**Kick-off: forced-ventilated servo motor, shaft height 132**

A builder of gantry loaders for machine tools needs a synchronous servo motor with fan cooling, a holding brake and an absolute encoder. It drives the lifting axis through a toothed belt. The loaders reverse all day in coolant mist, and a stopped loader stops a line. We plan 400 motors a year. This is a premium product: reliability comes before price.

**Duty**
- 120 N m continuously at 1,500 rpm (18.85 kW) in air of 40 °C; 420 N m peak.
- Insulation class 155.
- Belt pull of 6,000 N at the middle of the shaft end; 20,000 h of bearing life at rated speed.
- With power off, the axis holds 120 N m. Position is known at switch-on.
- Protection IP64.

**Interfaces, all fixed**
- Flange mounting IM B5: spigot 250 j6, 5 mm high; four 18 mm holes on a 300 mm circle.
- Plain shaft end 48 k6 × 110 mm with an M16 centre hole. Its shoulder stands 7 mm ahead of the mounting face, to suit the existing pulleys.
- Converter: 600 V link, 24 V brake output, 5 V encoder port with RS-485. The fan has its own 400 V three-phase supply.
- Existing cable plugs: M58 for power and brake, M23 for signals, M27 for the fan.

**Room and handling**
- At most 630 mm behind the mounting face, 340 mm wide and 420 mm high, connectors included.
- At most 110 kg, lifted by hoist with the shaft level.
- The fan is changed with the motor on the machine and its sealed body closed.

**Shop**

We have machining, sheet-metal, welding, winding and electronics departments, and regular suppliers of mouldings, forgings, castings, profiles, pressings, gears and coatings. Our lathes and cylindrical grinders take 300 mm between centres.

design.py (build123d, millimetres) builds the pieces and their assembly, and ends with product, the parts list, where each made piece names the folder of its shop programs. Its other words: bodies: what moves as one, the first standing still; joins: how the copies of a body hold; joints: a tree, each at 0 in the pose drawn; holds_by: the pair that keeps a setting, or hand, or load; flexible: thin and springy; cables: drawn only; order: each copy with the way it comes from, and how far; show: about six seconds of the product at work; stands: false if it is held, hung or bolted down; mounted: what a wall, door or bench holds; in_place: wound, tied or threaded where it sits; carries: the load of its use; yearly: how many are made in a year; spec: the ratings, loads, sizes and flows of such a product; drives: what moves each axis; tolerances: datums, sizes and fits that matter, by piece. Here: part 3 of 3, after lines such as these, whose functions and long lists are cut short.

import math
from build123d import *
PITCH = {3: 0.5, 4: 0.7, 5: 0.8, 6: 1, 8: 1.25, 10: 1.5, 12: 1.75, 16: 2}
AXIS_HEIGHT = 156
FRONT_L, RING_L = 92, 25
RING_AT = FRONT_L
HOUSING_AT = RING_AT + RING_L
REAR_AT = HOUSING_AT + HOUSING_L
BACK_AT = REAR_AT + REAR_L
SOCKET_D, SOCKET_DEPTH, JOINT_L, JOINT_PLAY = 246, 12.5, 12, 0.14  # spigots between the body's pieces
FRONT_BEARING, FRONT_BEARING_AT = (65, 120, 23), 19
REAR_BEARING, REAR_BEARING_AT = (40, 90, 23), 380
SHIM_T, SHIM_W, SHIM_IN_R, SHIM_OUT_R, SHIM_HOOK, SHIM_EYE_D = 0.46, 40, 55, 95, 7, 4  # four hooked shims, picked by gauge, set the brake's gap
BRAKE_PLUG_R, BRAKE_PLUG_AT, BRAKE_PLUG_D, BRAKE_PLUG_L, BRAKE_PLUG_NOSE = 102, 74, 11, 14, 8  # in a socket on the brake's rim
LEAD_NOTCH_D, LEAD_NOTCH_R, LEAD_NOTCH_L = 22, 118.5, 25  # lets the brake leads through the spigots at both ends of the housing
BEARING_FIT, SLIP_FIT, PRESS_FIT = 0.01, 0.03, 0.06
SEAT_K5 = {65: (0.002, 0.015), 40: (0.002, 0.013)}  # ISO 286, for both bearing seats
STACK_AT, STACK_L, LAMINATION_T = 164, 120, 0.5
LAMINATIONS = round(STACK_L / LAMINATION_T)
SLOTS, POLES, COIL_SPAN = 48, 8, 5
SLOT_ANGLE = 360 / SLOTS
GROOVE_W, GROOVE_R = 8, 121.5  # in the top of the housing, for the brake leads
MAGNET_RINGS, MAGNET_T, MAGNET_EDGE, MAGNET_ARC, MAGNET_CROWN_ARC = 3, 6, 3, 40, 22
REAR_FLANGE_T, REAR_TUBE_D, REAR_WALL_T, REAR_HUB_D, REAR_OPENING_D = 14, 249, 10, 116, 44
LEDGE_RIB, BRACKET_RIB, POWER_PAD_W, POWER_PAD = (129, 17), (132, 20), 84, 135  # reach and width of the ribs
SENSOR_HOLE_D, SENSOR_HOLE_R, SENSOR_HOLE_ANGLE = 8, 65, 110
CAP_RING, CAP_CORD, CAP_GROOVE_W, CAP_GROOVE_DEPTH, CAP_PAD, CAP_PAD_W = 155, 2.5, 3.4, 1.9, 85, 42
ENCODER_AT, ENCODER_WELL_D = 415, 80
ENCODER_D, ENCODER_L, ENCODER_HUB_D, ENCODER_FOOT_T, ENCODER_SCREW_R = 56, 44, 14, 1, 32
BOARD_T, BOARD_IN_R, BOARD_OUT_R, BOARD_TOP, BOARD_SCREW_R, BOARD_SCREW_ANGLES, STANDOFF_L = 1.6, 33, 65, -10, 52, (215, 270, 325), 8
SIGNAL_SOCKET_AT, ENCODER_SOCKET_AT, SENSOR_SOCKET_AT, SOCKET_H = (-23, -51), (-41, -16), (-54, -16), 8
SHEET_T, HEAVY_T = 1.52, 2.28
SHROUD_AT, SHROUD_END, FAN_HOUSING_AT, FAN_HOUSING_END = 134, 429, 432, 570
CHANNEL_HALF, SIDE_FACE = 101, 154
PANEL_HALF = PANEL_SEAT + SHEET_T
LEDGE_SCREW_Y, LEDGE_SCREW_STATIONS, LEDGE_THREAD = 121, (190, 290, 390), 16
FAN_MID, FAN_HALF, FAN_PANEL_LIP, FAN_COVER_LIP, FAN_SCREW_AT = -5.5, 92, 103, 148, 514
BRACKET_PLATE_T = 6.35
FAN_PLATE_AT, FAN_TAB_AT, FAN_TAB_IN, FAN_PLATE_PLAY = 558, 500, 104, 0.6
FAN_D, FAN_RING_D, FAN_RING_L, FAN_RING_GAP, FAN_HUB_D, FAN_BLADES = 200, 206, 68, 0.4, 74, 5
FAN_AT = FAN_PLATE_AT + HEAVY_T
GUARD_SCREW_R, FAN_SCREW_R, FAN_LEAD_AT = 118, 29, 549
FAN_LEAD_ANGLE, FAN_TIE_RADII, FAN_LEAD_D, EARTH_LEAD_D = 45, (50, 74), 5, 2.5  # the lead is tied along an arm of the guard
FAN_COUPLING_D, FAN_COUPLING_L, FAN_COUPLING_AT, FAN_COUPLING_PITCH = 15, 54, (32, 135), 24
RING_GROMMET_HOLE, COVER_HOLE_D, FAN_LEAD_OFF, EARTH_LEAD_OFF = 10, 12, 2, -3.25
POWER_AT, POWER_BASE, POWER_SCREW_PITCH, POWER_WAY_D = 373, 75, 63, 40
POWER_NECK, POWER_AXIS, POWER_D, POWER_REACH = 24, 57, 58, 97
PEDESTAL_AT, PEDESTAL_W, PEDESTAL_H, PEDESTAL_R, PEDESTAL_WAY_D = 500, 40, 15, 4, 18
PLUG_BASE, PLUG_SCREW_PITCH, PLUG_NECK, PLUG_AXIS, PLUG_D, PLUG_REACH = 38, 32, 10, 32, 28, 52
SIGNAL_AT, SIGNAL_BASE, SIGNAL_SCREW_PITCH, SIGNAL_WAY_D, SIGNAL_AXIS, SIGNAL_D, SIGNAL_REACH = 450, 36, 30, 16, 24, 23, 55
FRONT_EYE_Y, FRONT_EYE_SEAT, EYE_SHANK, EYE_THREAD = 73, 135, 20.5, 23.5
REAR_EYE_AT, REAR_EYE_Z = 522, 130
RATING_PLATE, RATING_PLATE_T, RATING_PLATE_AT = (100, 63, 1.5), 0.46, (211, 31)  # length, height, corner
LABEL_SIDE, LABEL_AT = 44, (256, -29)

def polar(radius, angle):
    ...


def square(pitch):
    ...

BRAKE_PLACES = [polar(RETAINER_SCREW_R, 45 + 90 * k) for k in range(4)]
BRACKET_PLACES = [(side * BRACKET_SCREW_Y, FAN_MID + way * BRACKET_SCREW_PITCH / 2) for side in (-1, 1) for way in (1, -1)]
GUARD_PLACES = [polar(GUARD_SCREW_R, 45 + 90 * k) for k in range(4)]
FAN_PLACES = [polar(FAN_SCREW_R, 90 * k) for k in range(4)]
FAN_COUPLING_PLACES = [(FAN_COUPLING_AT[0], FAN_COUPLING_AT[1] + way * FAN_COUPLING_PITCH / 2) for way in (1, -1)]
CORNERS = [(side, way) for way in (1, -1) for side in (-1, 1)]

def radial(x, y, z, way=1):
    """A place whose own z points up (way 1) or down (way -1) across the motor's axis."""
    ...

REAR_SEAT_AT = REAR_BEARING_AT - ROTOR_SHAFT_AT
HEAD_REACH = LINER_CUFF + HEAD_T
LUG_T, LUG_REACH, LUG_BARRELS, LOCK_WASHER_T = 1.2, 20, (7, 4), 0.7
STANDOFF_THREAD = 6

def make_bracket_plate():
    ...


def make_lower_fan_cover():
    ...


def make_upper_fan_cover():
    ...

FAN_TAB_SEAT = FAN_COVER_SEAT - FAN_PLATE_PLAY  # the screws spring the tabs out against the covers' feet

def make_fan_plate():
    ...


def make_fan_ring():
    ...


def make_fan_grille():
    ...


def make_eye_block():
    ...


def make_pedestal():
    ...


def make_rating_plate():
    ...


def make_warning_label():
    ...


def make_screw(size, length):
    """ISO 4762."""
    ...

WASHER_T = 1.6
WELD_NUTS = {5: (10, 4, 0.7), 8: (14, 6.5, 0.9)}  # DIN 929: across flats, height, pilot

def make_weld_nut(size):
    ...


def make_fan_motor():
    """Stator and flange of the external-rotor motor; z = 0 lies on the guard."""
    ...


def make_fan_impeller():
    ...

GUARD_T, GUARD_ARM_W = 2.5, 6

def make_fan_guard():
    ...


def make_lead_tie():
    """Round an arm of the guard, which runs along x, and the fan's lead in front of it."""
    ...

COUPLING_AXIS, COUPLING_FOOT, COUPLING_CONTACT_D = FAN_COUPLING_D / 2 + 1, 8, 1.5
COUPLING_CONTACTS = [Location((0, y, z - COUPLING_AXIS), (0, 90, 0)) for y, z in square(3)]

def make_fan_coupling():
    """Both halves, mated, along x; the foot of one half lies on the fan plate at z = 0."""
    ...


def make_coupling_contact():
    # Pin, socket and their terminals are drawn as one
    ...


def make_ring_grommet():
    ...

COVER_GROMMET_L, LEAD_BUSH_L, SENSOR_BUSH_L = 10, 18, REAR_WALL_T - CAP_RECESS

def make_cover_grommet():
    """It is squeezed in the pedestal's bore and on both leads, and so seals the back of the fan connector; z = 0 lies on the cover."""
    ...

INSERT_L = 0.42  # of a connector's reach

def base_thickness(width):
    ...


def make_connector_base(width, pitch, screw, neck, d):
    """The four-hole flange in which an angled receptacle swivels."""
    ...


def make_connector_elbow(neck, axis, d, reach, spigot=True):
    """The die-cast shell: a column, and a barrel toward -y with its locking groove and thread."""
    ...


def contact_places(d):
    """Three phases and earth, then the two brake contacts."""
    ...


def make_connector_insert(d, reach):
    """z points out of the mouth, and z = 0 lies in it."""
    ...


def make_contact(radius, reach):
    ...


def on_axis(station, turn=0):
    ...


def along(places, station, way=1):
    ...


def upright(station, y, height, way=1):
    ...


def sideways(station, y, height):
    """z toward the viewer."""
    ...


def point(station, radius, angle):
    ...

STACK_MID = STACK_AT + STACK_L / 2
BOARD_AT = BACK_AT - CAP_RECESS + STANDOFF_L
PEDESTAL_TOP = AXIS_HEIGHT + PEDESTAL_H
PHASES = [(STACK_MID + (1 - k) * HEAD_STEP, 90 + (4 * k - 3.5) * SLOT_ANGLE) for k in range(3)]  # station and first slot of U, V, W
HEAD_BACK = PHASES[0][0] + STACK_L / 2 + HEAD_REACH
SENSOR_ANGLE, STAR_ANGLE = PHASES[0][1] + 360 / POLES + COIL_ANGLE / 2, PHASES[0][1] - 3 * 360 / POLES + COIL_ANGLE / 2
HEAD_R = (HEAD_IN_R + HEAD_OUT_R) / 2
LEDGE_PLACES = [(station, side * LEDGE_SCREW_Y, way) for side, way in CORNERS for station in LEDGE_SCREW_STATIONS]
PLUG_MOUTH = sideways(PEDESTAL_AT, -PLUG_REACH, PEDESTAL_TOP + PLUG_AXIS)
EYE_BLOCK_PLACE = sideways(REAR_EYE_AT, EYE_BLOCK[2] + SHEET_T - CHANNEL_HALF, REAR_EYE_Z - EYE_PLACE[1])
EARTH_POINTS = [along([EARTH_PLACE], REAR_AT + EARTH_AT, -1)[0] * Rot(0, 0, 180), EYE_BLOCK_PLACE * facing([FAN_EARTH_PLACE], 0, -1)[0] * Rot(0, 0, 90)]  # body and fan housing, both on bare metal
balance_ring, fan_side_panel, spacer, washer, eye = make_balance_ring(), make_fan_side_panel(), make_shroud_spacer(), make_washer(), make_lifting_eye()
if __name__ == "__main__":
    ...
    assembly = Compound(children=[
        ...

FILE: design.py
        *[upright(station, y, way * (PANEL_HALF + SHEET_T), way) * washer for station, y, way in LEDGE_PLACES],  # Washer
        *[upright(station, y, way * (PANEL_HALF + SHEET_T + WASHER_T), way) * make_screw(8, 25) for station, y, way in LEDGE_PLACES],  # Shroud screw
        *[on_axis(FAN_HOUSING_AT) * Pos(0, FAN_MID) * Rot(0, 0, turn) * fan_side_panel for turn in (180, 0)],  # Fan side panel
        *[on_axis(BACK_AT + HEAVY_T) * Pos(0, FAN_MID) * Rot(0, 0, turn) * make_bracket_plate() for turn in (180, 0)],  # Bracket plate
        *[place * make_screw(8, 25) for place in along(BRACKET_PLACES, BACK_AT + HEAVY_T + BRACKET_PLATE_T)],  # Bracket screw
        on_axis(FAN_HOUSING_AT) * make_upper_fan_cover(),  # Upper fan cover-1
        on_axis(FAN_HOUSING_AT, 180) * make_lower_fan_cover(),  # Lower fan cover-1
        EYE_BLOCK_PLACE * make_eye_block(),  # Eye block-1
        on_axis(FAN_PLATE_AT) * make_fan_plate(),  # Fan plate-1
        on_axis(FAN_PLATE_AT - FAN_RING_L) * make_fan_ring(),  # Fan ring-1
        on_axis(FAN_PLATE_AT - FAN_RING_L - HEAVY_T) * make_fan_grille(),  # Fan grille-1
        on_axis(FAN_LEAD_AT, FAN_LEAD_ANGLE - 90) * radial(0, FAN_RING_D / 2, 0) * make_ring_grommet(),  # Ring grommet-1
        along([FAN_COUPLING_AT], FAN_PLATE_AT)[0] * make_fan_coupling(),  # Fan coupling-1
        *[along([FAN_COUPLING_AT], FAN_PLATE_AT)[0] * place * make_coupling_contact() for place in COUPLING_CONTACTS],  # Coupling contact
        *[place * make_screw(4, 8) for place in along(FAN_COUPLING_PLACES, FAN_AT)],  # Coupling screw
        upright(PEDESTAL_AT, 0, AXIS_HEIGHT) * make_cover_grommet(),  # Cover grommet-1
        *[upright(FAN_SCREW_AT, side * LEDGE_SCREW_Y, FAN_MID + way * (FAN_TAB_SEAT - HEAVY_T), -way) * make_weld_nut(8) for side, way in CORNERS],  # Fan housing nut
        *[upright(FAN_SCREW_AT, side * LEDGE_SCREW_Y, FAN_MID + way * FAN_HALF, way) * washer for side, way in CORNERS],  # Washer
        *[upright(FAN_SCREW_AT, side * LEDGE_SCREW_Y, FAN_MID + way * (FAN_HALF + WASHER_T), way) * make_screw(8, 16) for side, way in CORNERS],  # Fan housing screw
        on_axis(FAN_AT) * make_fan_motor(),  # Fan motor-1
        on_axis(FAN_AT) * make_fan_impeller(),  # Fan impeller-1
        on_axis(FAN_AT) * make_fan_guard(),  # Fan guard-1
        *[on_axis(FAN_AT, FAN_LEAD_ANGLE) * Pos(radius, 0) * make_lead_tie() for radius in FAN_TIE_RADII],  # Lead tie
        *[place * make_screw(4, 8) for place in along(FAN_PLACES, FAN_AT + GUARD_T)],  # Fan screw
        *[place * make_weld_nut(5) for place in along(GUARD_PLACES, FAN_PLATE_AT, -1)],  # Guard nut
        *[place * make_screw(5, 10) for place in along(GUARD_PLACES, FAN_AT + GUARD_T)],  # Guard screw
        upright(PEDESTAL_AT, 0, AXIS_HEIGHT) * make_pedestal(),  # Pedestal-1
        upright(PEDESTAL_AT, 0, PEDESTAL_TOP) * make_connector_base(PLUG_BASE, PLUG_SCREW_PITCH, 3, PLUG_NECK, PLUG_D),  # Fan connector base-1
        upright(PEDESTAL_AT, 0, PEDESTAL_TOP) * make_connector_elbow(PLUG_NECK, PLUG_AXIS, PLUG_D, PLUG_REACH),  # Fan connector elbow-1
        PLUG_MOUTH * make_connector_insert(PLUG_D, PLUG_REACH),  # Fan connector insert-1
        *[PLUG_MOUTH * Pos(x, y) * make_contact(radius, PLUG_REACH) for x, y, radius in contact_places(PLUG_D)[:4]],  # Fan contact
        *[upright(PEDESTAL_AT + x, y, AXIS_HEIGHT - SHEET_T, -1) * make_screw(3, 8) for x, y in square(PLUG_SCREW_PITCH)],  # Pedestal screw
        *[upright(PEDESTAL_AT + x, y, PEDESTAL_TOP + base_thickness(PLUG_BASE)) * make_screw(3, 8) for x, y in square(PLUG_SCREW_PITCH)],  # Fan connector screw
        upright(RING_AT + RING_L / 2, FRONT_EYE_Y, FRONT_EYE_SEAT) * eye,  # Lifting eye-1
        sideways(REAR_EYE_AT, -CHANNEL_HALF, REAR_EYE_Z) * eye,  # Swivel eye-1
        sideways(RATING_PLATE_AT[0], -SIDE_FACE, RATING_PLATE_AT[1]) * make_rating_plate(),  # Rating plate-1
        sideways(LABEL_AT[0], -SIDE_FACE, LABEL_AT[1]) * make_warning_label(),  # Warning label-1
    ])


# ---- Product

def copies(name, count, first=1):
    return [f"{name}-{k}" for k in range(first, first + count)]


def made(folder, material, finish):
    return {"folder": folder, "material": material, "finish": finish}

def weld_nut(size):
    _, height, pilot = WELD_NUTS[size]
    return {"bought": f"hexagon weld nut DIN 929 M{size}", "material": "mild steel S235", "finish": PAINT, "threads": [{"male": False, "d": size, "pitch": PITCH[size], "from": [0, 0, height - pilot], "to": [0, 0, -pilot]}]}


def seat_tolerance(bearing, start):
    """The limits of a bearing's seat, from its size as drawn."""
    bore, _, width = bearing
    return {"features": [{"at": [(bore + BEARING_FIT) / 2, 0, start + width / 2], "size": [round(limit - BEARING_FIT, 3) for limit in SEAT_K5[bore]]}]}


def put(names, way=None, travel=None):
    names = [names] if isinstance(names, str) else names
    return {"put": names, "from": way, "travel": travel} if way else {"put": names}


FRONT, REAR, UP, DOWN, NEAR, FAR = [-1, 0, 0], [1, 0, 0], [0, 0, 1], [0, 0, -1], [0, -1, 0], [0, 1, 0]
PAINT = "#c9cacc paint"
# C3 leaves the bearings running clearance on their tight seats and the warm shaft
LOCATING_BEARING = "deep-groove ball bearing 6213-2Z/C3, 65 x 120 x 23, with high-temperature polyurea grease"
FLOATING_BEARING = "deep-groove ball bearing 6308-2Z/C3, 40 x 90 x 23, with high-temperature polyurea grease"
BRAKE = "permanent-magnet holding brake 140 N m, 24 V 36 W"
ENCODER = "sealed absolute optical multi-turn encoder 56, at most 48 long, 24 bit and 4096 turns by gears, 5 V 0.15 A, RS-485, rated to 115 C, with taper shaft, bearings, lead and a stator coupling that rings above 1,800 Hz"
FAN = "axial fan 200 with external-rotor motor, 3 x 400 V 60 W, 2700 rpm"
POWER_CONNECTOR = "swivelling angled power receptacle M58, 630 V 150 A, with base seal"
FAN_CONNECTOR = "swivelling angled power receptacle M27, 630 V 14 A, with base seal"
FAN_COUPLING = "keyed in-line coupling with screw terminals, 3 poles and earth, 500 V 10 A, IP67, on a foot with M4 inserts"
SIGNAL_CONNECTOR = "angled signal receptacle M23, 5 V supply and data, with base seal"
STATOR_SHEETS, ROTOR_SHEETS = copies("Stator lamination", LAMINATIONS), copies("Rotor lamination", LAMINATIONS)
LINERS, WEDGES, COILS, MAGNETS = copies("Slot liner", SLOTS), copies("Slot wedge", SLOTS), copies("Phase coils", 3), copies("Magnet", MAGNET_RINGS * POLES)
POWER_HEAD = ["Power connector elbow-1", "Power connector insert-1", *copies("Power contact", 4), *copies("Brake contact", 2)]
PLUG_HEAD = ["Fan connector elbow-1", "Fan connector insert-1", *copies("Fan contact", 4)]
POWER_Z, PLUG_Z = AXIS_HEIGHT + POWER_PAD, AXIS_HEIGHT + PEDESTAL_TOP
PAPERS, SHIMS = copies("Phase paper", 6), copies("Brake shim", 4)


def cable(d, finish, *points):
    return {"d": d, "finish": finish, "through": [[body[0] if body else "frame", list(place), list(way)] for place, way, *body in points]}


def round_the_elbow(station, height, reach, rising, contact, radius, body):
    """From the column of an angled connector to the tail of a contact."""
    (x, y), (across, up) = rising, contact[:2]
    return [([station + x, y, height + up - radius], UP, body), ([station + across, y - radius, height + up], NEAR, body), ([station + across, -(1 - INSERT_L) * reach, height + up], NEAR, body)]


def into_power_connector(contact, x, y):
    """Up through the rear shield and the swivel's bore."""
    return [([POWER_AT + x, y, POWER_Z - 14], UP), *round_the_elbow(POWER_AT, POWER_Z + POWER_AXIS, POWER_REACH, (x, y), contact_places(POWER_D)[contact], 20, "power connector")]


def brake_lead(contact, way, finish):
    """From the plug, high over the armature, through the notches of both spigots and the housing's groove."""
    at = lambda station, radius: [station, 1.5 * way, AXIS_HEIGHT + radius]
    notch, groove, head_front = LEAD_NOTCH_R - 2.2, GROOVE_R - 2, 2 * STACK_MID - HEAD_BACK
    return cable(2, finish, (at(BRAKE_PLUG_AT + BRAKE_PLUG_L, BRAKE_PLUG_R), REAR), (at(head_front, notch), REAR), (at(HOUSING_AT + JOINT_L, notch), REAR), (at(STACK_AT - 10, groove), REAR), (at(STACK_AT + STACK_L + 5, groove), REAR),
                 (at(REAR_AT - JOINT_L, notch), REAR), (at(HEAD_BACK, notch), REAR), (at(POWER_AT - 22, 110), REAR), *into_power_connector(contact, 9 * way, 8))


def star_lead(phase, radius):
    """From the end of a phase, the far leg of its last and reversed coil, round the winding head to the star point."""
    station, end = PHASES[phase][0] + STACK_L / 2 + HEAD_REACH, PHASES[phase][1] - 360 / POLES
    onward = lambda angle: [0, *polar(1, angle - 90)]
    between = [angle for angle in (end - 12, 15, -15) if angle <= end - 12]
    return cable(3.5, "#e8dfc0 plastic", (point(station, 98, end), REAR), *[(point(HEAD_BACK + 14, radius, angle), onward(angle)) for angle in between], (point(HEAD_BACK + 4.5, HEAD_R - 1, STAR_ANGLE + 5), onward(STAR_ANGLE)))


def lug_end(k):
    return (EARTH_POINTS[k] * Pos(LUG_REACH, 0, LUG_BARRELS[k] / 2 + 0.5)).position


def fan_earth_lead():
    """From the lug on the eye block over the fan ring to the connector's earth contact."""
    lug, station = lug_end(1), PEDESTAL_AT + EARTH_LEAD_OFF
    return cable(EARTH_LEAD_D, "#7fb800 plastic", (tuple(lug), DOWN), ([lug.X, lug.Y + 10, lug.Z - 10], FAR), ([station, -20, lug.Z - 4], FAR), ([station, 0, lug.Z + 16], UP), ([station, 0, PLUG_Z - PEDESTAL_H - 3], UP),
                 ([station, 0, PLUG_Z - PEDESTAL_H + COVER_GROMMET_L], UP), *round_the_elbow(PEDESTAL_AT, PLUG_Z + PLUG_AXIS, PLUG_REACH, (-5, 0), contact_places(PLUG_D)[2], 17, "fan connector"))


def coupling_end(way):
    return [FAN_PLATE_AT - COUPLING_AXIS, FAN_COUPLING_AT[0] + way * FAN_COUPLING_L / 2, AXIS_HEIGHT + FAN_COUPLING_AT[1]]


def fan_lead():
    """The fan's own lead, along an arm of the guard and out through the ring to the coupling."""
    on_arm, outward = FAN_AT - FAN_LEAD_D / 2, [0, *polar(1, FAN_LEAD_ANGLE)]
    places = [(on_arm, FAN_HUB_D / 2 - 1), (on_arm, FAN_TIE_RADII[1]), (FAN_LEAD_AT, FAN_RING_D / 2 - 2), (FAN_LEAD_AT, FAN_RING_D / 2 + 4)]
    return cable(FAN_LEAD_D, "black rubber", *[(point(station, radius, FAN_LEAD_ANGLE), outward) for station, radius in places], (point(FAN_LEAD_AT, 139, 51), UP), (coupling_end(1), NEAR))


def fan_service_loop():
    """From the coupling to the connector, long enough to draw the fan out before it is unplugged."""
    (start, _, height), station = coupling_end(-1), PEDESTAL_AT + FAN_LEAD_OFF
    turn = (start - station) / 2
    return cable(FAN_LEAD_D, "black rubber", (coupling_end(-1), NEAR), ([start, -2 * turn, height], NEAR), ([station + turn, -3 * turn, height], FRONT), ([station, -2 * turn, height], FAR), ([station, -18, height], FAR),
                 ([station, 0, PLUG_Z - PEDESTAL_H - 3], UP), ([station, 0, PLUG_Z - PEDESTAL_H + COVER_GROMMET_L], UP), *round_the_elbow(PEDESTAL_AT, PLUG_Z + PLUG_AXIS, PLUG_REACH, (0, 0), (0, 0), 17, "fan connector"))


def board_plug(place):
    return [BOARD_AT + BOARD_T + SOCKET_H, place[0], AXIS_HEIGHT + place[1] - 0.55]


def signal_lead():
    """From the board round the encoder to the connector: this loop lets the cap be held aside while the lead is plugged in."""
    loop_at, loop_r = BOARD_AT + BOARD_T + SOCKET_H + 14, 44
    return cable(4, "grey plastic", (board_plug(SIGNAL_SOCKET_AT), REAR), *[(point(loop_at, radius, angle), [0, *polar(1, angle + 90)]) for radius, angle in ((51, -100), (loop_r, -45), (loop_r, 0), (loop_r, 60))],
                 ([SIGNAL_AT, 0, AXIS_HEIGHT + CAP_PAD - LEAD_BUSH_L], UP), ([SIGNAL_AT, 0, AXIS_HEIGHT + CAP_PAD], UP), *round_the_elbow(SIGNAL_AT, AXIS_HEIGHT + CAP_PAD + SIGNAL_AXIS, SIGNAL_REACH, (0, 0), (0, 0), 14, "frame"))


def encoder_lead():
    station = ENCODER_AT + ENCODER_L - 5
    return cable(3.5, "black plastic", (point(station, ENCODER_D / 2, 135), [0, *polar(1, 135)]), ([station, ENCODER_SOCKET_AT[0] - 4, AXIS_HEIGHT + 12], DOWN), ([station, ENCODER_SOCKET_AT[0], AXIS_HEIGHT - 5], DOWN), (board_plug(ENCODER_SOCKET_AT), FRONT))


def sensor_lead():
    through = lambda station: (point(station, SENSOR_HOLE_R, SENSOR_HOLE_ANGLE), REAR)
    return cable(2, "white plastic", (point(HEAD_BACK + 2.5, HEAD_R, SENSOR_ANGLE), REAR), through(BACK_AT - REAR_WALL_T - 12), through(BACK_AT + 6),
                 ([SIGNAL_AT, SENSOR_SOCKET_AT[0] - 2, AXIS_HEIGHT + 10], DOWN), ([SIGNAL_AT, SENSOR_SOCKET_AT[0], AXIS_HEIGHT - 9], DOWN), (board_plug(SENSOR_SOCKET_AT), FRONT))


def phase_lead(phase, x, y):
    station, angle = PHASES[phase]
    return cable(6, "black rubber", (point(station + STACK_L / 2 + HEAD_REACH, 90, angle), REAR), (point(HEAD_BACK + 8, 90, angle), REAR), *into_power_connector(phase + 1, x, y))


product = {
    "name": "Forced-ventilated synchronous servo motor, shaft height 132",
    "yearly": 400,
    "pieces": {
        "Front shield": made("front_shield", "aluminium A356", PAINT),
        "Spacer ring": made("spacer_ring", "aluminium A356", PAINT),
        "Housing": made("housing", "aluminium 6063-T6", PAINT),
        "Rear shield": made("rear_shield", "aluminium A356", PAINT),
        "Encoder cap": made("encoder_cap", "aluminium A356", PAINT),
        "Bearing sleeve": made("bearing_sleeve", "steel C45", "steel"),
        "Bearing retainer": made("bearing_retainer", "steel C45", "blackened steel"),
        "Brake shim": made("brake_shim", "stainless spring steel 301", "stainless steel"),
        "Drive shaft": made("drive_shaft", "steel C45", "steel"),
        "Rotor shaft": made("rotor_shaft", "steel C45", "steel"),
        "Stator lamination": made("stator_lamination", "electrical steel M400-50A", "dark grey steel"),
        "Rotor lamination": made("rotor_lamination", "electrical steel M400-50A", "dark grey steel"),
        "Balance ring": made("balance_ring", "stainless steel 304", "stainless steel"),
        "Encoder board": made("encoder_board", "FR4", "green plastic"),
        "Upper shroud": made("upper_shroud", "steel DC01", PAINT),
        "Lower shroud": made("lower_shroud", "steel DC01", PAINT),
        "Near side panel": made("near_side_panel", "steel DC01", PAINT),
        "Far side panel": made("far_side_panel", "steel DC01", PAINT),
        "Shroud spacer": made("shroud_spacer", "free-cutting steel 11SMnPb30", "zinc steel"),
        "Fan side panel": made("fan_side_panel", "structural steel S355", PAINT),
        "Bracket plate": made("bracket_plate", "structural steel S355", PAINT),
        "Upper fan cover": made("upper_fan_cover", "structural steel S355", PAINT),
        "Lower fan cover": made("lower_fan_cover", "steel DC01", PAINT),
        "Fan plate": made("fan_plate", "structural steel S355", PAINT),
        "Fan ring": made("fan_ring", "steel DC01", PAINT),
        "Fan grille": made("fan_grille", "structural steel S355", PAINT),
        "Eye block": made("eye_block", "mild steel S235", PAINT),
        "Pedestal": made("pedestal", "aluminium 6061-T6", "aluminium"),
        "Rating plate": made("rating_plate", "aluminium 5052-H32", "#2b2b2e paint"),
        "Phase coils": {"bought": "enamelled copper wire 1.06 mm, class 200, corona-resistant: 8 coils of 12 turns, 6 in hand", "material": "copper", "finish": "copper", "grams": 2420},
        "Slot liner": {"bought": "aramid-polyester slot liner 0.3, class 155", "material": "PET", "finish": "#e8dfc0 plastic", "grams": 2.6},
        "Phase paper": {"bought": "aramid-polyester phase paper 0.5, class 155", "material": "PET", "finish": "#e8dfc0 plastic", "grams": 9},
        "Slot wedge": {"bought": "glass-laminate slot wedge 5 x 0.8", "material": "phenolic laminate", "finish": "#b89a5a plastic", "grams": 1.2},
        "Temperature sensor": {"bought": "Pt1000 winding sensor with reinforced insulation", "finish": "white plastic", "grams": 2},
        "Star point": {"bought": "insulated crimp sleeve 16 mm2", "finish": "#c8a030 plastic", "grams": 6},
        "Earth lug": {"bought": "ring cable lug M6, 10 mm2", "material": "copper", "finish": "tin", "grams": 4},
        "Fan earth lug": {"bought": "ring cable lug M6, 1.5 mm2", "material": "copper", "finish": "tin", "grams": 2},
        "Earth washer": {"bought": "toothed lock washer DIN 6797 A M6", "material": "spring steel", "finish": "zinc steel"},
        "Magnet": {"bought": "NdFeB arc magnet N42UH, 52 x 40 x 6", "finish": "nickel", "grams": 87},
        "Rotor band": {"bought": "glass-fibre banding tape with epoxy", "finish": "#cfc68e plastic", "grams": 57},
        "Rotor key": {"bought": "parallel key DIN 6885 A 20 x 12 x 90", "material": "steel C45", "finish": "steel"},
        "Brake key": {"bought": "parallel key DIN 6885 A 20 x 12 x 45", "material": "steel C45", "finish": "steel"},
        "Shaft pin": {"bought": "slotted spring pin ISO 8752 10 x 70", "material": "spring steel", "finish": "blackened steel"},
        "Stator pin": {"bought": "slotted spring pin ISO 13337 6 x 100, 6.4 when free", "material": "stainless spring steel 301", "finish": "stainless steel"},
        "Shaft seal": {"bought": "radial shaft seal DIN 3760 A 65 x 100 x 10 FKM", "material": "rubber FKM", "finish": "#43201e rubber", "grams": 70},
        "Sealing ring": {"bought": "copper sealing ring DIN 7603 A 10 x 16 x 1", "material": "copper", "finish": "copper"},
        "Front circlip": {"bought": "circlip DIN 471 65 x 2.5", "material": "spring steel", "finish": "blackened steel", "flexible": True},
        "Brake circlip": {"bought": "circlip DIN 471 72 x 2.5", "material": "spring steel", "finish": "blackened steel", "flexible": True},
        "Rear circlip": {"bought": "circlip DIN 471 40 x 1.75", "material": "spring steel", "finish": "blackened steel", "flexible": True},
        "Front bearing inner ring": {"bought": LOCATING_BEARING, "material": "bearing steel 100Cr6", "finish": "steel", "grams": 290},
        "Front bearing outer ring": {"bought": LOCATING_BEARING, "material": "bearing steel 100Cr6", "finish": "steel", "grams": 730},
        "Rear bearing inner ring": {"bought": FLOATING_BEARING, "material": "bearing steel 100Cr6", "finish": "steel", "grams": 170},
        "Rear bearing outer ring": {"bought": FLOATING_BEARING, "material": "bearing steel 100Cr6", "finish": "steel", "grams": 470},
        "Wave spring": {"bought": "bearing preload wave spring 89 x 80 x 0.8, 8 high when free, 250 N at 5", "material": "spring steel", "finish": "blackened steel", "flexible": True},
        "Brake body": {"bought": BRAKE, "finish": "zinc steel", "grams": 4200, "threads": [{"male": False, "d": 6, "pitch": 1, "from": [x, y, 0], "to": [x, y, 14]} for x, y in BRAKE_PLACES]},
        "Brake armature": {"bought": BRAKE, "finish": "blackened steel", "grams": 2200},
        "Brake plug": {"bought": "keyed snap-in plug M8, 2 poles, 60 V 3 A", "material": "PA6-GF30 V0", "finish": "black plastic", "grams": 3},
        "Encoder body": {"bought": ENCODER, "material": "aluminium 6061-T6", "finish": "aluminium", "grams": 210},
        "Encoder shaft": {"bought": ENCODER, "material": "stainless steel 303", "finish": "stainless steel", "grams": 40},
        "Board standoff": {"bought": "hexagon standoff M3 x 8, male and female", "material": "brass C360", "finish": "nickel",
                           "threads": [{"male": male, "d": 3, "pitch": PITCH[3], "from": [0, 0, z], "to": [0, 0, z - STANDOFF_THREAD]} for male, z in ((True, 0), (False, STANDOFF_L))]},
        "Signal socket": {"bought": "JST PH header with plug, 4 ways", "finish": "white plastic", "grams": 1},
        "Encoder socket": {"bought": "JST PH header with plug, 5 ways", "finish": "white plastic", "grams": 1},
        "Sensor socket": {"bought": "JST PH header with plug, 2 ways", "finish": "white plastic", "grams": 1},
        "Body O-ring": {"bought": "ORING 240x3", "material": "rubber FKM"},
        "Cap O-ring": {"bought": "ORING 155x2.5", "material": "rubber FKM"},
        "Body dowel": {"bought": "ISO2338 6x16"},
        "Retainer dowel": {"bought": "ISO2338 6x16"},
        "Cap dowel": {"bought": "ISO2338 4x10"},
        "Signal connector": {"bought": SIGNAL_CONNECTOR, "material": "zinc", "finish": "nickel", "grams": 100},
        "Signal connector insert": {"bought": SIGNAL_CONNECTOR, "material": "PA6-GF30 V0", "finish": "black plastic", "grams": 6},
        "Signal contact": {"bought": SIGNAL_CONNECTOR, "material": "brass C360", "finish": "gold", "grams": 0.4},
        "Lead bush": {"bought": "rubber cable bush 16 x 4 x 18", "material": "rubber EPDM", "finish": "black rubber"},
        "Sensor bush": {"bought": "slit rubber cable bush 8 x 2 x 7", "material": "rubber EPDM", "finish": "black rubber"},
        "Dust cap": {"bought": "dust cap M23", "material": "LDPE", "finish": "#f0f0f0 plastic", "grams": 6},
        "Power connector base": {"bought": POWER_CONNECTOR, "material": "zinc", "finish": "nickel", "grams": 170},
        "Power connector elbow": {"bought": POWER_CONNECTOR, "material": "zinc", "finish": "nickel", "grams": 620},
        "Power connector insert": {"bought": POWER_CONNECTOR, "material": "PA6-GF30 V0", "finish": "#c2401c plastic", "grams": 50},
        "Power contact": {"bought": POWER_CONNECTOR, "material": "brass C360", "finish": "gold", "grams": 4},
        "Brake contact": {"bought": POWER_CONNECTOR, "material": "brass C360", "finish": "gold", "grams": 1},
        "Fan connector base": {"bought": FAN_CONNECTOR, "material": "zinc", "finish": "nickel", "grams": 30},
        "Fan connector elbow": {"bought": FAN_CONNECTOR, "material": "zinc", "finish": "nickel", "grams": 110},
        "Fan connector insert": {"bought": FAN_CONNECTOR, "material": "PA6-GF30 V0", "finish": "#b02a28 plastic", "grams": 8},
        "Fan contact": {"bought": FAN_CONNECTOR, "material": "brass C360", "finish": "gold", "grams": 0.5},
        "Fan motor": {"bought": FAN, "finish": "black paint", "grams": 900, "threads": [{"male": False, "d": 4, "pitch": 0.7, "from": [x, y, 0], "to": [x, y, -8]} for x, y in FAN_PLACES]},
        "Fan impeller": {"bought": FAN, "finish": "black paint", "grams": 700},
        "Fan guard": {"bought": "wire guard grille for axial fan 200", "material": "mild steel S235", "finish": "zinc steel"},
        "Ring grommet": {"bought": "rubber grommet 10 x 5", "material": "rubber EPDM", "finish": "black rubber"},
        "Cover grommet": {"bought": "sealing insert 20 x 10 for two leads, 5 and 2.5", "material": "rubber NBR", "finish": "black rubber"},
        "Fan coupling": {"bought": FAN_COUPLING, "material": "PA6-GF30 V0", "finish": "black plastic", "grams": 16,
                         "threads": [{"male": False, "d": 4, "pitch": PITCH[4], "from": [0, y, 0], "to": [0, y, -COUPLING_FOOT]} for y in (FAN_COUPLING_PITCH / 2, -FAN_COUPLING_PITCH / 2)]},
        "Coupling contact": {"bought": FAN_COUPLING, "material": "brass C360", "finish": "nickel", "grams": 1},
        "Lead tie": {"bought": "cable tie 2.5, heat-stabilised", "material": "PA6", "finish": "black plastic", "grams": 0.2},
        "Lifting eye": {"bought": "eye bolt DIN 580 M12", "material": "mild steel S235", "finish": "zinc steel", "grams": 180, "threads": [{"male": True, "d": 12, "pitch": 1.75, "from": [0, 0, 0], "to": [0, 0, -EYE_SHANK]}]},
        "Swivel eye": {"bought": "swivelling eye bolt M12, rated for 300 kg across its shank", "material": "steel C45", "finish": "zinc steel", "grams": 180, "threads": [{"male": True, "d": 12, "pitch": 1.75, "from": [0, 0, 0], "to": [0, 0, -EYE_SHANK]}]},
        "Warning label": {"bought": "self-adhesive warning triangle, hot surface", "material": "PET", "finish": "#f2d80c plastic", "grams": 0.2},
        "Front bolt": {"bought": "ISO4762 M10x120", "finish": "blackened steel"},
        "Rear bolt": {"bought": "ISO4762 M10x30", "finish": "blackened steel"},
        "Retainer screw": {"bought": "ISO4762 M10x25", "finish": "zinc steel"},
        "Brake screw": {"bought": "ISO4762 M6x40"},
        "Sleeve screw": {"bought": "ISO4762 M5x16"},
        "Balancing screw": {"bought": "ISO4026 M8x12"},
        "Earth screw": {"bought": "ISO4762 M6x12"},
        "Central screw": {"bought": "ISO4762 M5x50"},
        "Spring screw": {"bought": "ISO4762 M3x8"},
        "Board screw": {"bought": "ISO4762 M3x6"},
        "Cap screw": {"bought": "ISO4762 M5x16"},
        "Signal connector screw": {"bought": "ISO4762 M3x10", "finish": "zinc steel"},
        "Power connector screw": {"bought": "ISO4762 M5x16", "finish": "zinc steel"},
        "Shroud screw": {"bought": "ISO4762 M8x25", "finish": "zinc steel"},
        "Bracket screw": {"bought": "ISO4762 M8x25"},
        "Fan housing screw": {"bought": "ISO4762 M8x16", "finish": "zinc steel"},
        "Fan screw": {"bought": "ISO4762 M4x8", "finish": "zinc steel"},
        "Coupling screw": {"bought": "ISO4762 M4x8", "finish": "zinc steel"},
        "Guard screw": {"bought": "ISO4762 M5x10", "finish": "zinc steel"},
        "Pedestal screw": {"bought": "ISO4762 M3x8"},
        "Fan connector screw": {"bought": "ISO4762 M3x8", "finish": "zinc steel"},
        "Washer": {"bought": "ISO7089 M8", "finish": "zinc steel"},
        "Fan housing nut": weld_nut(8),
        "Guard nut": weld_nut(5),
    },
    "bodies": {
        "frame": ["Housing-1"],
        "rotor": ["Drive shaft-1", "Rotor shaft-1", "Shaft pin-1", *copies("Rotor key", 2), *ROTOR_SHEETS, *copies("Balance ring", 2), *copies("Balancing screw", 2), *MAGNETS, "Rotor band-1",
                  "Front circlip-1", "Brake circlip-1", "Rear circlip-1", "Front bearing inner ring-1", "Rear bearing inner ring-1", "Brake armature-1", "Brake key-1", "Encoder shaft-1", "Central screw-1"],
        "impeller": ["Fan impeller-1"],
        "power connector": POWER_HEAD,
        "fan connector": PLUG_HEAD,
    },
    # All screws but the two earth screws, which have toothed washers, are set with medium thread locker
    "joins": [
        # Both stacks are bonded with the varnish on their sheets
        *[[a, b, "glue"] for stack in (STATOR_SHEETS, ROTOR_SHEETS) for a, b in zip(stack, stack[1:])],
        # The housing goes on at 150 C over a film of retaining compound, which keeps the seat closed when the warm aluminium outgrows the shrink
        *[[sheet, "Housing-1", join] for sheet in (STATOR_SHEETS[0], STATOR_SHEETS[-1]) for join in ("press", "glue")], ["Stator pin-1", "Housing-1", "press"],
        # The impregnating resin bonds liners, wedges, phase papers, coils and sensor
        *[[liner, STATOR_SHEETS[0], "glue"] for liner in LINERS],
        *[[wedge, liner, "glue"] for wedge, liner in zip(WEDGES, LINERS)],
        *[[coils, LINERS[round(angle / SLOT_ANGLE - 0.5)], "glue"] for coils, (_, angle) in zip(COILS, PHASES)],
        *[[paper, coils, "glue"] for paper, coils in zip(PAPERS, COILS + COILS[::-1])],
        ["Temperature sensor-1", COILS[0], "glue"], ["Star point-1", COILS[0], "glue"],
        *[[magnet, ROTOR_SHEETS[-1 - round((k // POLES + 0.5) * LAMINATIONS / MAGNET_RINGS - 0.5)], "glue"] for k, magnet in enumerate(MAGNETS)],
        ["Rotor band-1", MAGNETS[0], "glue"],
        # The front bearing is pressed on by its inner ring, with retainer and brake
        ["Drive shaft-1", "Rotor shaft-1", "press"], ["Shaft pin-1", "Drive shaft-1", "press"], ["Brake armature-1", "Drive shaft-1", "press"],
        *[[piece, "Rotor shaft-1", "press"] for piece in (ROTOR_SHEETS[0], ROTOR_SHEETS[-1], *copies("Balance ring", 2))],
        ["Front bearing inner ring-1", "Drive shaft-1", "press"], ["Rear bearing inner ring-1", "Rotor shaft-1", "press"],
        # The O-rings are not pressed but stretched into their grooves
        *[[ring, holder, "press"] for ring, holder in zip(copies("Body O-ring", 3), ("Spacer ring-1", "Spacer ring-1", "Rear shield-1"))],
        ["Bearing sleeve-1", "Rear shield-1", "press"], ["Shaft seal-1", "Front shield-1", "press"],
        ["Body dowel-1", "Spacer ring-1", "press"], ["Body dowel-2", "Spacer ring-1", "press"], ["Body dowel-3", "Rear shield-1", "press"], ["Cap dowel-1", "Rear shield-1", "press"], ["Retainer dowel-1", "Bearing retainer-1", "press"],
        *[[f"{kind} socket-1", "Encoder board-1", "solder"] for kind in ("Signal", "Encoder", "Sensor")],
        ["Dust cap-1", "Signal connector-1", "press"], ["Lead bush-1", "Encoder cap-1", "press"], ["Sensor bush-1", "Rear shield-1", "press"], ["Cover grommet-1", "Pedestal-1", "press"],
        ["Brake plug-1", "Brake body-1", "press"], *[[tie, "Fan guard-1", "tie"] for tie in copies("Lead tie", 2)],
        # Fillet welds, MIG, before the powder coat
        ["Eye block-1", "Upper fan cover-1", "weld"], ["Fan ring-1", "Fan plate-1", "weld"], ["Fan grille-1", "Fan ring-1", "weld"],
        *[[plate, panel, "weld"] for plate, panel in zip(copies("Bracket plate", 2), copies("Fan side panel", 2))],
        *[[nut, "Fan plate-1", "weld"] for nut in copies("Fan housing nut", 4) + copies("Guard nut", 4)],  # projection welds
        *[[cover, panel, "weld"] for cover in ("Upper fan cover-1", "Lower fan cover-1") for panel in copies("Fan side panel", 2)],  # spot welds, made on a mandrel, so that the housing stays whole when the fan is drawn
        ["Rating plate-1", "Near side panel-1", "glue"], ["Warning label-1", "Near side panel-1", "glue"],
    ],
    "joints": [
        {"name": "shaft", "type": "hinge", "on": "frame", "moves": "rotor", "at": [0, 0, AXIS_HEIGHT], "axis": REAR},
        {"name": "fan", "type": "hinge", "on": "frame", "moves": "impeller", "at": [FAN_AT, 0, AXIS_HEIGHT], "axis": REAR},
        {"name": "power swivel", "type": "hinge", "on": "frame", "moves": "power connector", "at": [POWER_AT, 0, POWER_Z], "axis": UP, "range": [-225, 45], "holds_by": ["Power connector base-1", "Power connector elbow-1"]},
        {"name": "fan swivel", "type": "hinge", "on": "frame", "moves": "fan connector", "at": [PEDESTAL_AT, 0, PLUG_Z], "axis": UP, "range": [-45, 225], "holds_by": ["Fan connector base-1", "Fan connector elbow-1"]},
    ],
    # 96 turns a phase, 0.17 ohm cold, 240 V a thousand rpm; 120 N m at 1,500 rpm is 18.85 kW
    # With magnets at 110 C and the teeth saturating, 34 A give 120 N m and 140 A give 420; the peak's 780 kA/m stay under the magnets' knee of 900 at 120 C
    # The fan's air takes the loss off the housing's fins: at rated torque the winding rises about 92 K of the 105 K that class 155 allows
    "drives": [
        {"joint": "shaft", "by": [COILS[0], MAGNETS[0]], "rated": 120, "peak": 420, "speed": 9000, "brake": True},
        {"joint": "fan", "by": ["Fan motor-1", "Fan impeller-1"], "rated": 0.15, "peak": 0.3, "speed": 16200},
    ],
    # The converter stands in a cabinet with the fuses of all rails; it trips on the Pt1000, and its stop circuit ramps down, drops the brake and removes the torque.
    # 600 V link, 34 A rated, 140 A peak: power connector, three leads of 10 mm2, phases U, V and W, star point
    # Protective earth: power connector, 10 mm2, lug and screw in the rear shield; the stack is earthed by its shrink seat and its spring pin
    # 24 V 1.5 A from the converter's brake output: power connector, two leads of 0.5 mm2 along the housing's groove, brake plug, brake coil
    # 5 V 0.25 A from the converter's encoder input: signal connector, four cores, encoder board; that passes the 5 V on to the encoder, reads it and the Pt1000, and has a 3.3 V regulator for itself
    # 3 x 400 V 0.15 A from a motor protection switch: fan connector, four cores with earth, fan coupling, fan; a lead of 1.5 mm2 earths the fan housing
    # A cable of several cores is drawn as one and ends on the middle of its insert or plug
    "cables": [
        phase_lead(0, 0, 9), phase_lead(1, -8, 0), phase_lead(2, 0, -7),
        star_lead(0, 98), star_lead(1, 101.5), star_lead(2, 105),
        cable(6, "#7fb800 plastic", (tuple(lug_end(0)), NEAR), *into_power_connector(0, 8, 0)),
        brake_lead(4, 1, "#b02a28 plastic"), brake_lead(5, -1, "#2848a0 plastic"),
        sensor_lead(), encoder_lead(), signal_lead(),
        fan_lead(), fan_service_loop(), fan_earth_lead(),
    ],
    "order": [
        # The coils are wound on a former and drawn into the slots
        {"group": "stator", "steps": [
            put(STATOR_SHEETS[0]), *[put(sheet, FRONT, 2) for sheet in STATOR_SHEETS[1:]],
            put(LINERS, FRONT, 2 * STACK_L), *[put(paper, way, 50) for paper, way in zip(PAPERS, 3 * [FRONT] + 3 * [REAR])],
            *[{"put": [coils], "in_place": "wound"} for coils in COILS], put(WEDGES, FRONT, 2 * STACK_L),
            put(["Temperature sensor-1", "Star point-1"], REAR, 10)]},
        {"group": "rear end", "steps": [
            put("Rear shield-1"), put("Bearing sleeve-1", FRONT, 100), put(copies("Sleeve screw", 4), FRONT, 80), put("Wave spring-1", FRONT, 100),
            put("Earth lug-1", FRONT, 80), put("Earth washer-1", FRONT, 80), put("Earth screw-1", FRONT, 90),
            put(["Body O-ring-3", "Body dowel-3"], FRONT, 30), put("Cap dowel-1", REAR, 10), put(copies("Board standoff", 3), REAR, 15)]},
        {"group": "ring", "steps": [put("Spacer ring-1"), put(["Body O-ring-1", "Body dowel-1"], FRONT, 30), put(["Body O-ring-2", "Body dowel-2"], REAR, 30)]},
        {"group": "brake", "steps": [
            put("Bearing retainer-1"), put("Retainer dowel-1", FRONT, 10), put(["Front bearing inner ring-1", "Front bearing outer ring-1"], FRONT, 40), put("Brake body-1", REAR, 20), put(copies("Brake screw", 4), FRONT, 50)]},
        {"group": "core", "steps": [put(ROTOR_SHEETS[0]), *[put(sheet, FRONT, 2) for sheet in ROTOR_SHEETS[1:]]]},
        {"group": "rotor", "steps": [
            put("Rotor shaft-1"), put("Balance ring-1", FRONT, 190), put("Rotor key-1", UP, 20), put("Rotor key-2", DOWN, 20), put("@core", FRONT, 180), put("Balance ring-2", FRONT, 70),
            put("Drive shaft-1", FRONT, 70), put("Shaft pin-1", UP, 80),
            *[put(magnet, [0, *polar(1, 360 * k / POLES)], 10) for k, magnet in enumerate(MAGNETS)], {"put": ["Rotor band-1"], "in_place": "wound"},
            put("Brake key-1", UP, 20), put("Brake armature-1", FRONT, 230), put("Brake circlip-1", FRONT, 180),
            # The rotor is balanced in two planes to G 2.5
            put(copies("Balancing screw", 2), FRONT, 15), put("@brake", FRONT, 215), put("Front circlip-1", FRONT, 140),
            # The brake's gap is gauged with the rotor pushed forward, as the wave spring holds it, and shimmed before its screws are tightened
            *[{"put": [shim], "path": [[0, *polar(SHIM_HOOK, 90 * k - 45)], [0, *polar(40, 90 * k + 45)]]} for k, shim in enumerate(SHIMS)],
            put(["Rear bearing inner ring-1", "Rear bearing outer ring-1"], REAR, 35), put("Rear circlip-1", REAR, 10)]},
        {"group": "board", "steps": [put("Encoder board-1"), put(["Signal socket-1", "Encoder socket-1", "Sensor socket-1"], REAR, 5)]},
        {"group": "cap", "steps": [
            put("Encoder cap-1"), put("Cap O-ring-1", FRONT, 10), put("Lead bush-1", UP, 20),
            put(["Signal connector-1", "Signal connector insert-1", *copies("Signal contact", 4)], UP, 10), put(copies("Signal connector screw", 4), UP, 15), put("Dust cap-1", NEAR, 15)]},
        *[{"group": f"bracket {k}", "steps": [put(f"Fan side panel-{k}"), put(f"Bracket plate-{k}", REAR, 145)]} for k in (1, 2)],

        {"group": "fan housing", "steps": [
            put("Upper fan cover-1"), put("Eye block-1", FAR, 20), put("@bracket 1", NEAR, 60), put("@bracket 2", FAR, 60), put("Lower fan cover-1", REAR, 145),
            put("Fan earth lug-1", FAR, 10), put("Earth washer-2", FAR, 10), put("Earth screw-2", FAR, 20),
            put("Cover grommet-1", UP, 10), put("Pedestal-1", UP, 15), put(copies("Pedestal screw", 4), DOWN, 15),
            put(["Fan connector base-1", *PLUG_HEAD], UP, 10),
            *[{"put": [screw], "path": [[0, 0, 9], [x, 0, 0]]} for screw, (x, _) in zip(copies("Fan connector screw", 4), square(PLUG_SCREW_PITCH))]]},
        {"group": "fan unit", "steps": [put(["Fan motor-1", "Fan impeller-1"]), put("Fan guard-1", REAR, 10), put(copies("Fan screw", 4), REAR, 20), {"put": copies("Lead tie", 2), "in_place": "tied"}]},
        {"group": "fan", "steps": [
            put("Fan plate-1"), put("Fan ring-1", FRONT, 70), put("Fan grille-1", FRONT, 10), put(copies("Guard nut", 4), FRONT, 10), put(copies("Fan housing nut", 2), DOWN, 10), put(copies("Fan housing nut", 2, 3), UP, 10),
            put("Ring grommet-1", [0, *polar(1, FAN_LEAD_ANGLE)], 10), put(["Fan coupling-1", *copies("Coupling contact", 4)], FRONT, 10), put(copies("Coupling screw", 2), REAR, 15),
            put("@fan unit", REAR, 70), put(copies("Guard screw", 4), REAR, 20)]},
        # The brake leads are pushed through the housing's groove while both its ends are open, and laced to both winding heads
        put("Housing-1"), put("Stator pin-1", FRONT, 165), put("@stator", FRONT, 220), put("@rear end", REAR, 30), put(copies("Rear bolt", 8), REAR, 115), put("@ring", FRONT, 30),
        # A fixture guides the rotor and holds it by the shaft's ends until the front shield is on; the brake is plugged in while it stands free
        put("@rotor", FRONT, 340), {"put": ["Brake plug-1"], "path": [[10, 0, 0], [0, -20, 0], [-100, 0, 0]]},
        put("Front shield-1", FRONT, 215), put(copies("Front bolt", 8), FRONT, 140), put(copies("Sealing ring", 4), FRONT, 20), put(copies("Retainer screw", 4), FRONT, 60), put("Shaft seal-1", FRONT, 130),
        put("Sensor bush-1", REAR, 15), put(["Encoder body-1", "Encoder shaft-1"], REAR, 50), put("Central screw-1", REAR, 80), put(copies("Spring screw", 2), REAR, 60),
        put("@board", REAR, 30), put(copies("Board screw", 3), REAR, 30), put("@cap", REAR, 40), put(copies("Cap screw", 4), REAR, 55),
        put(["Power connector base-1", *POWER_HEAD], UP, 10), put(copies("Power connector screw", 4), UP, 25),
        put(copies("Shroud spacer", 6), UP, 10), put(copies("Shroud spacer", 6, 7), DOWN, 10), put("Near side panel-1", NEAR, 60), put("Far side panel-1", FAR, 60),
        {"put": ["Upper shroud-1"], "path": [[-100, 0, 0], [0, 0, 70]]}, put("Lower shroud-1", DOWN, 50),
        put(copies("Washer", 6), UP, 10), put(copies("Washer", 6, 7), DOWN, 10), put(copies("Shroud screw", 6), UP, 30), put(copies("Shroud screw", 6, 7), DOWN, 30),
        put("@fan housing", REAR, 145), put(copies("Bracket screw", 4), REAR, 170), put("@fan", REAR, 90),
        put(copies("Washer", 2, 13), UP, 10), put(copies("Washer", 2, 15), DOWN, 10), put(copies("Fan housing screw", 2), UP, 20), put(copies("Fan housing screw", 2, 3), DOWN, 20),
        put("Lifting eye-1", UP, 25), put("Swivel eye-1", NEAR, 25), put(["Rating plate-1", "Warning label-1"], NEAR, 10),
    ],
    "show": [
        {"move": {"power swivel": -90, "fan swivel": 150}, "seconds": 1},
        {"move": {"shaft": 720, "fan": 1080}, "seconds": 2, "steady": True},
        {"move": {"shaft": 90, "fan": 2160}, "seconds": 2},
        {"move": {"shaft": 0, "fan": 2700, "power swivel": 0, "fan swivel": 0}, "seconds": 1},
    ],
    "tolerances": {"Drive shaft": seat_tolerance(FRONT_BEARING, FRONT_BEARING_AT), "Rotor shaft": seat_tolerance(REAR_BEARING, REAR_SEAT_AT)},
    "stands": False,
    "mounted": ["Front shield-1"],
    "carries": [{"on": ["Drive shaft-1"], "newtons": 6000}],
    "spec": {"grams": 85000, "volts": 600, "watts": 18850, "ip": 64, "size": [687, 308, 378], "mates": [["Front shield-1", "PCD 300"]],
             "loads": [{"joint": "shaft", "newton_metres": 420}, {"on": "Lifting eye-1", "newtons": 690, "way": UP}, {"on": "Swivel eye-1", "newtons": 270, "way": UP}]},
}
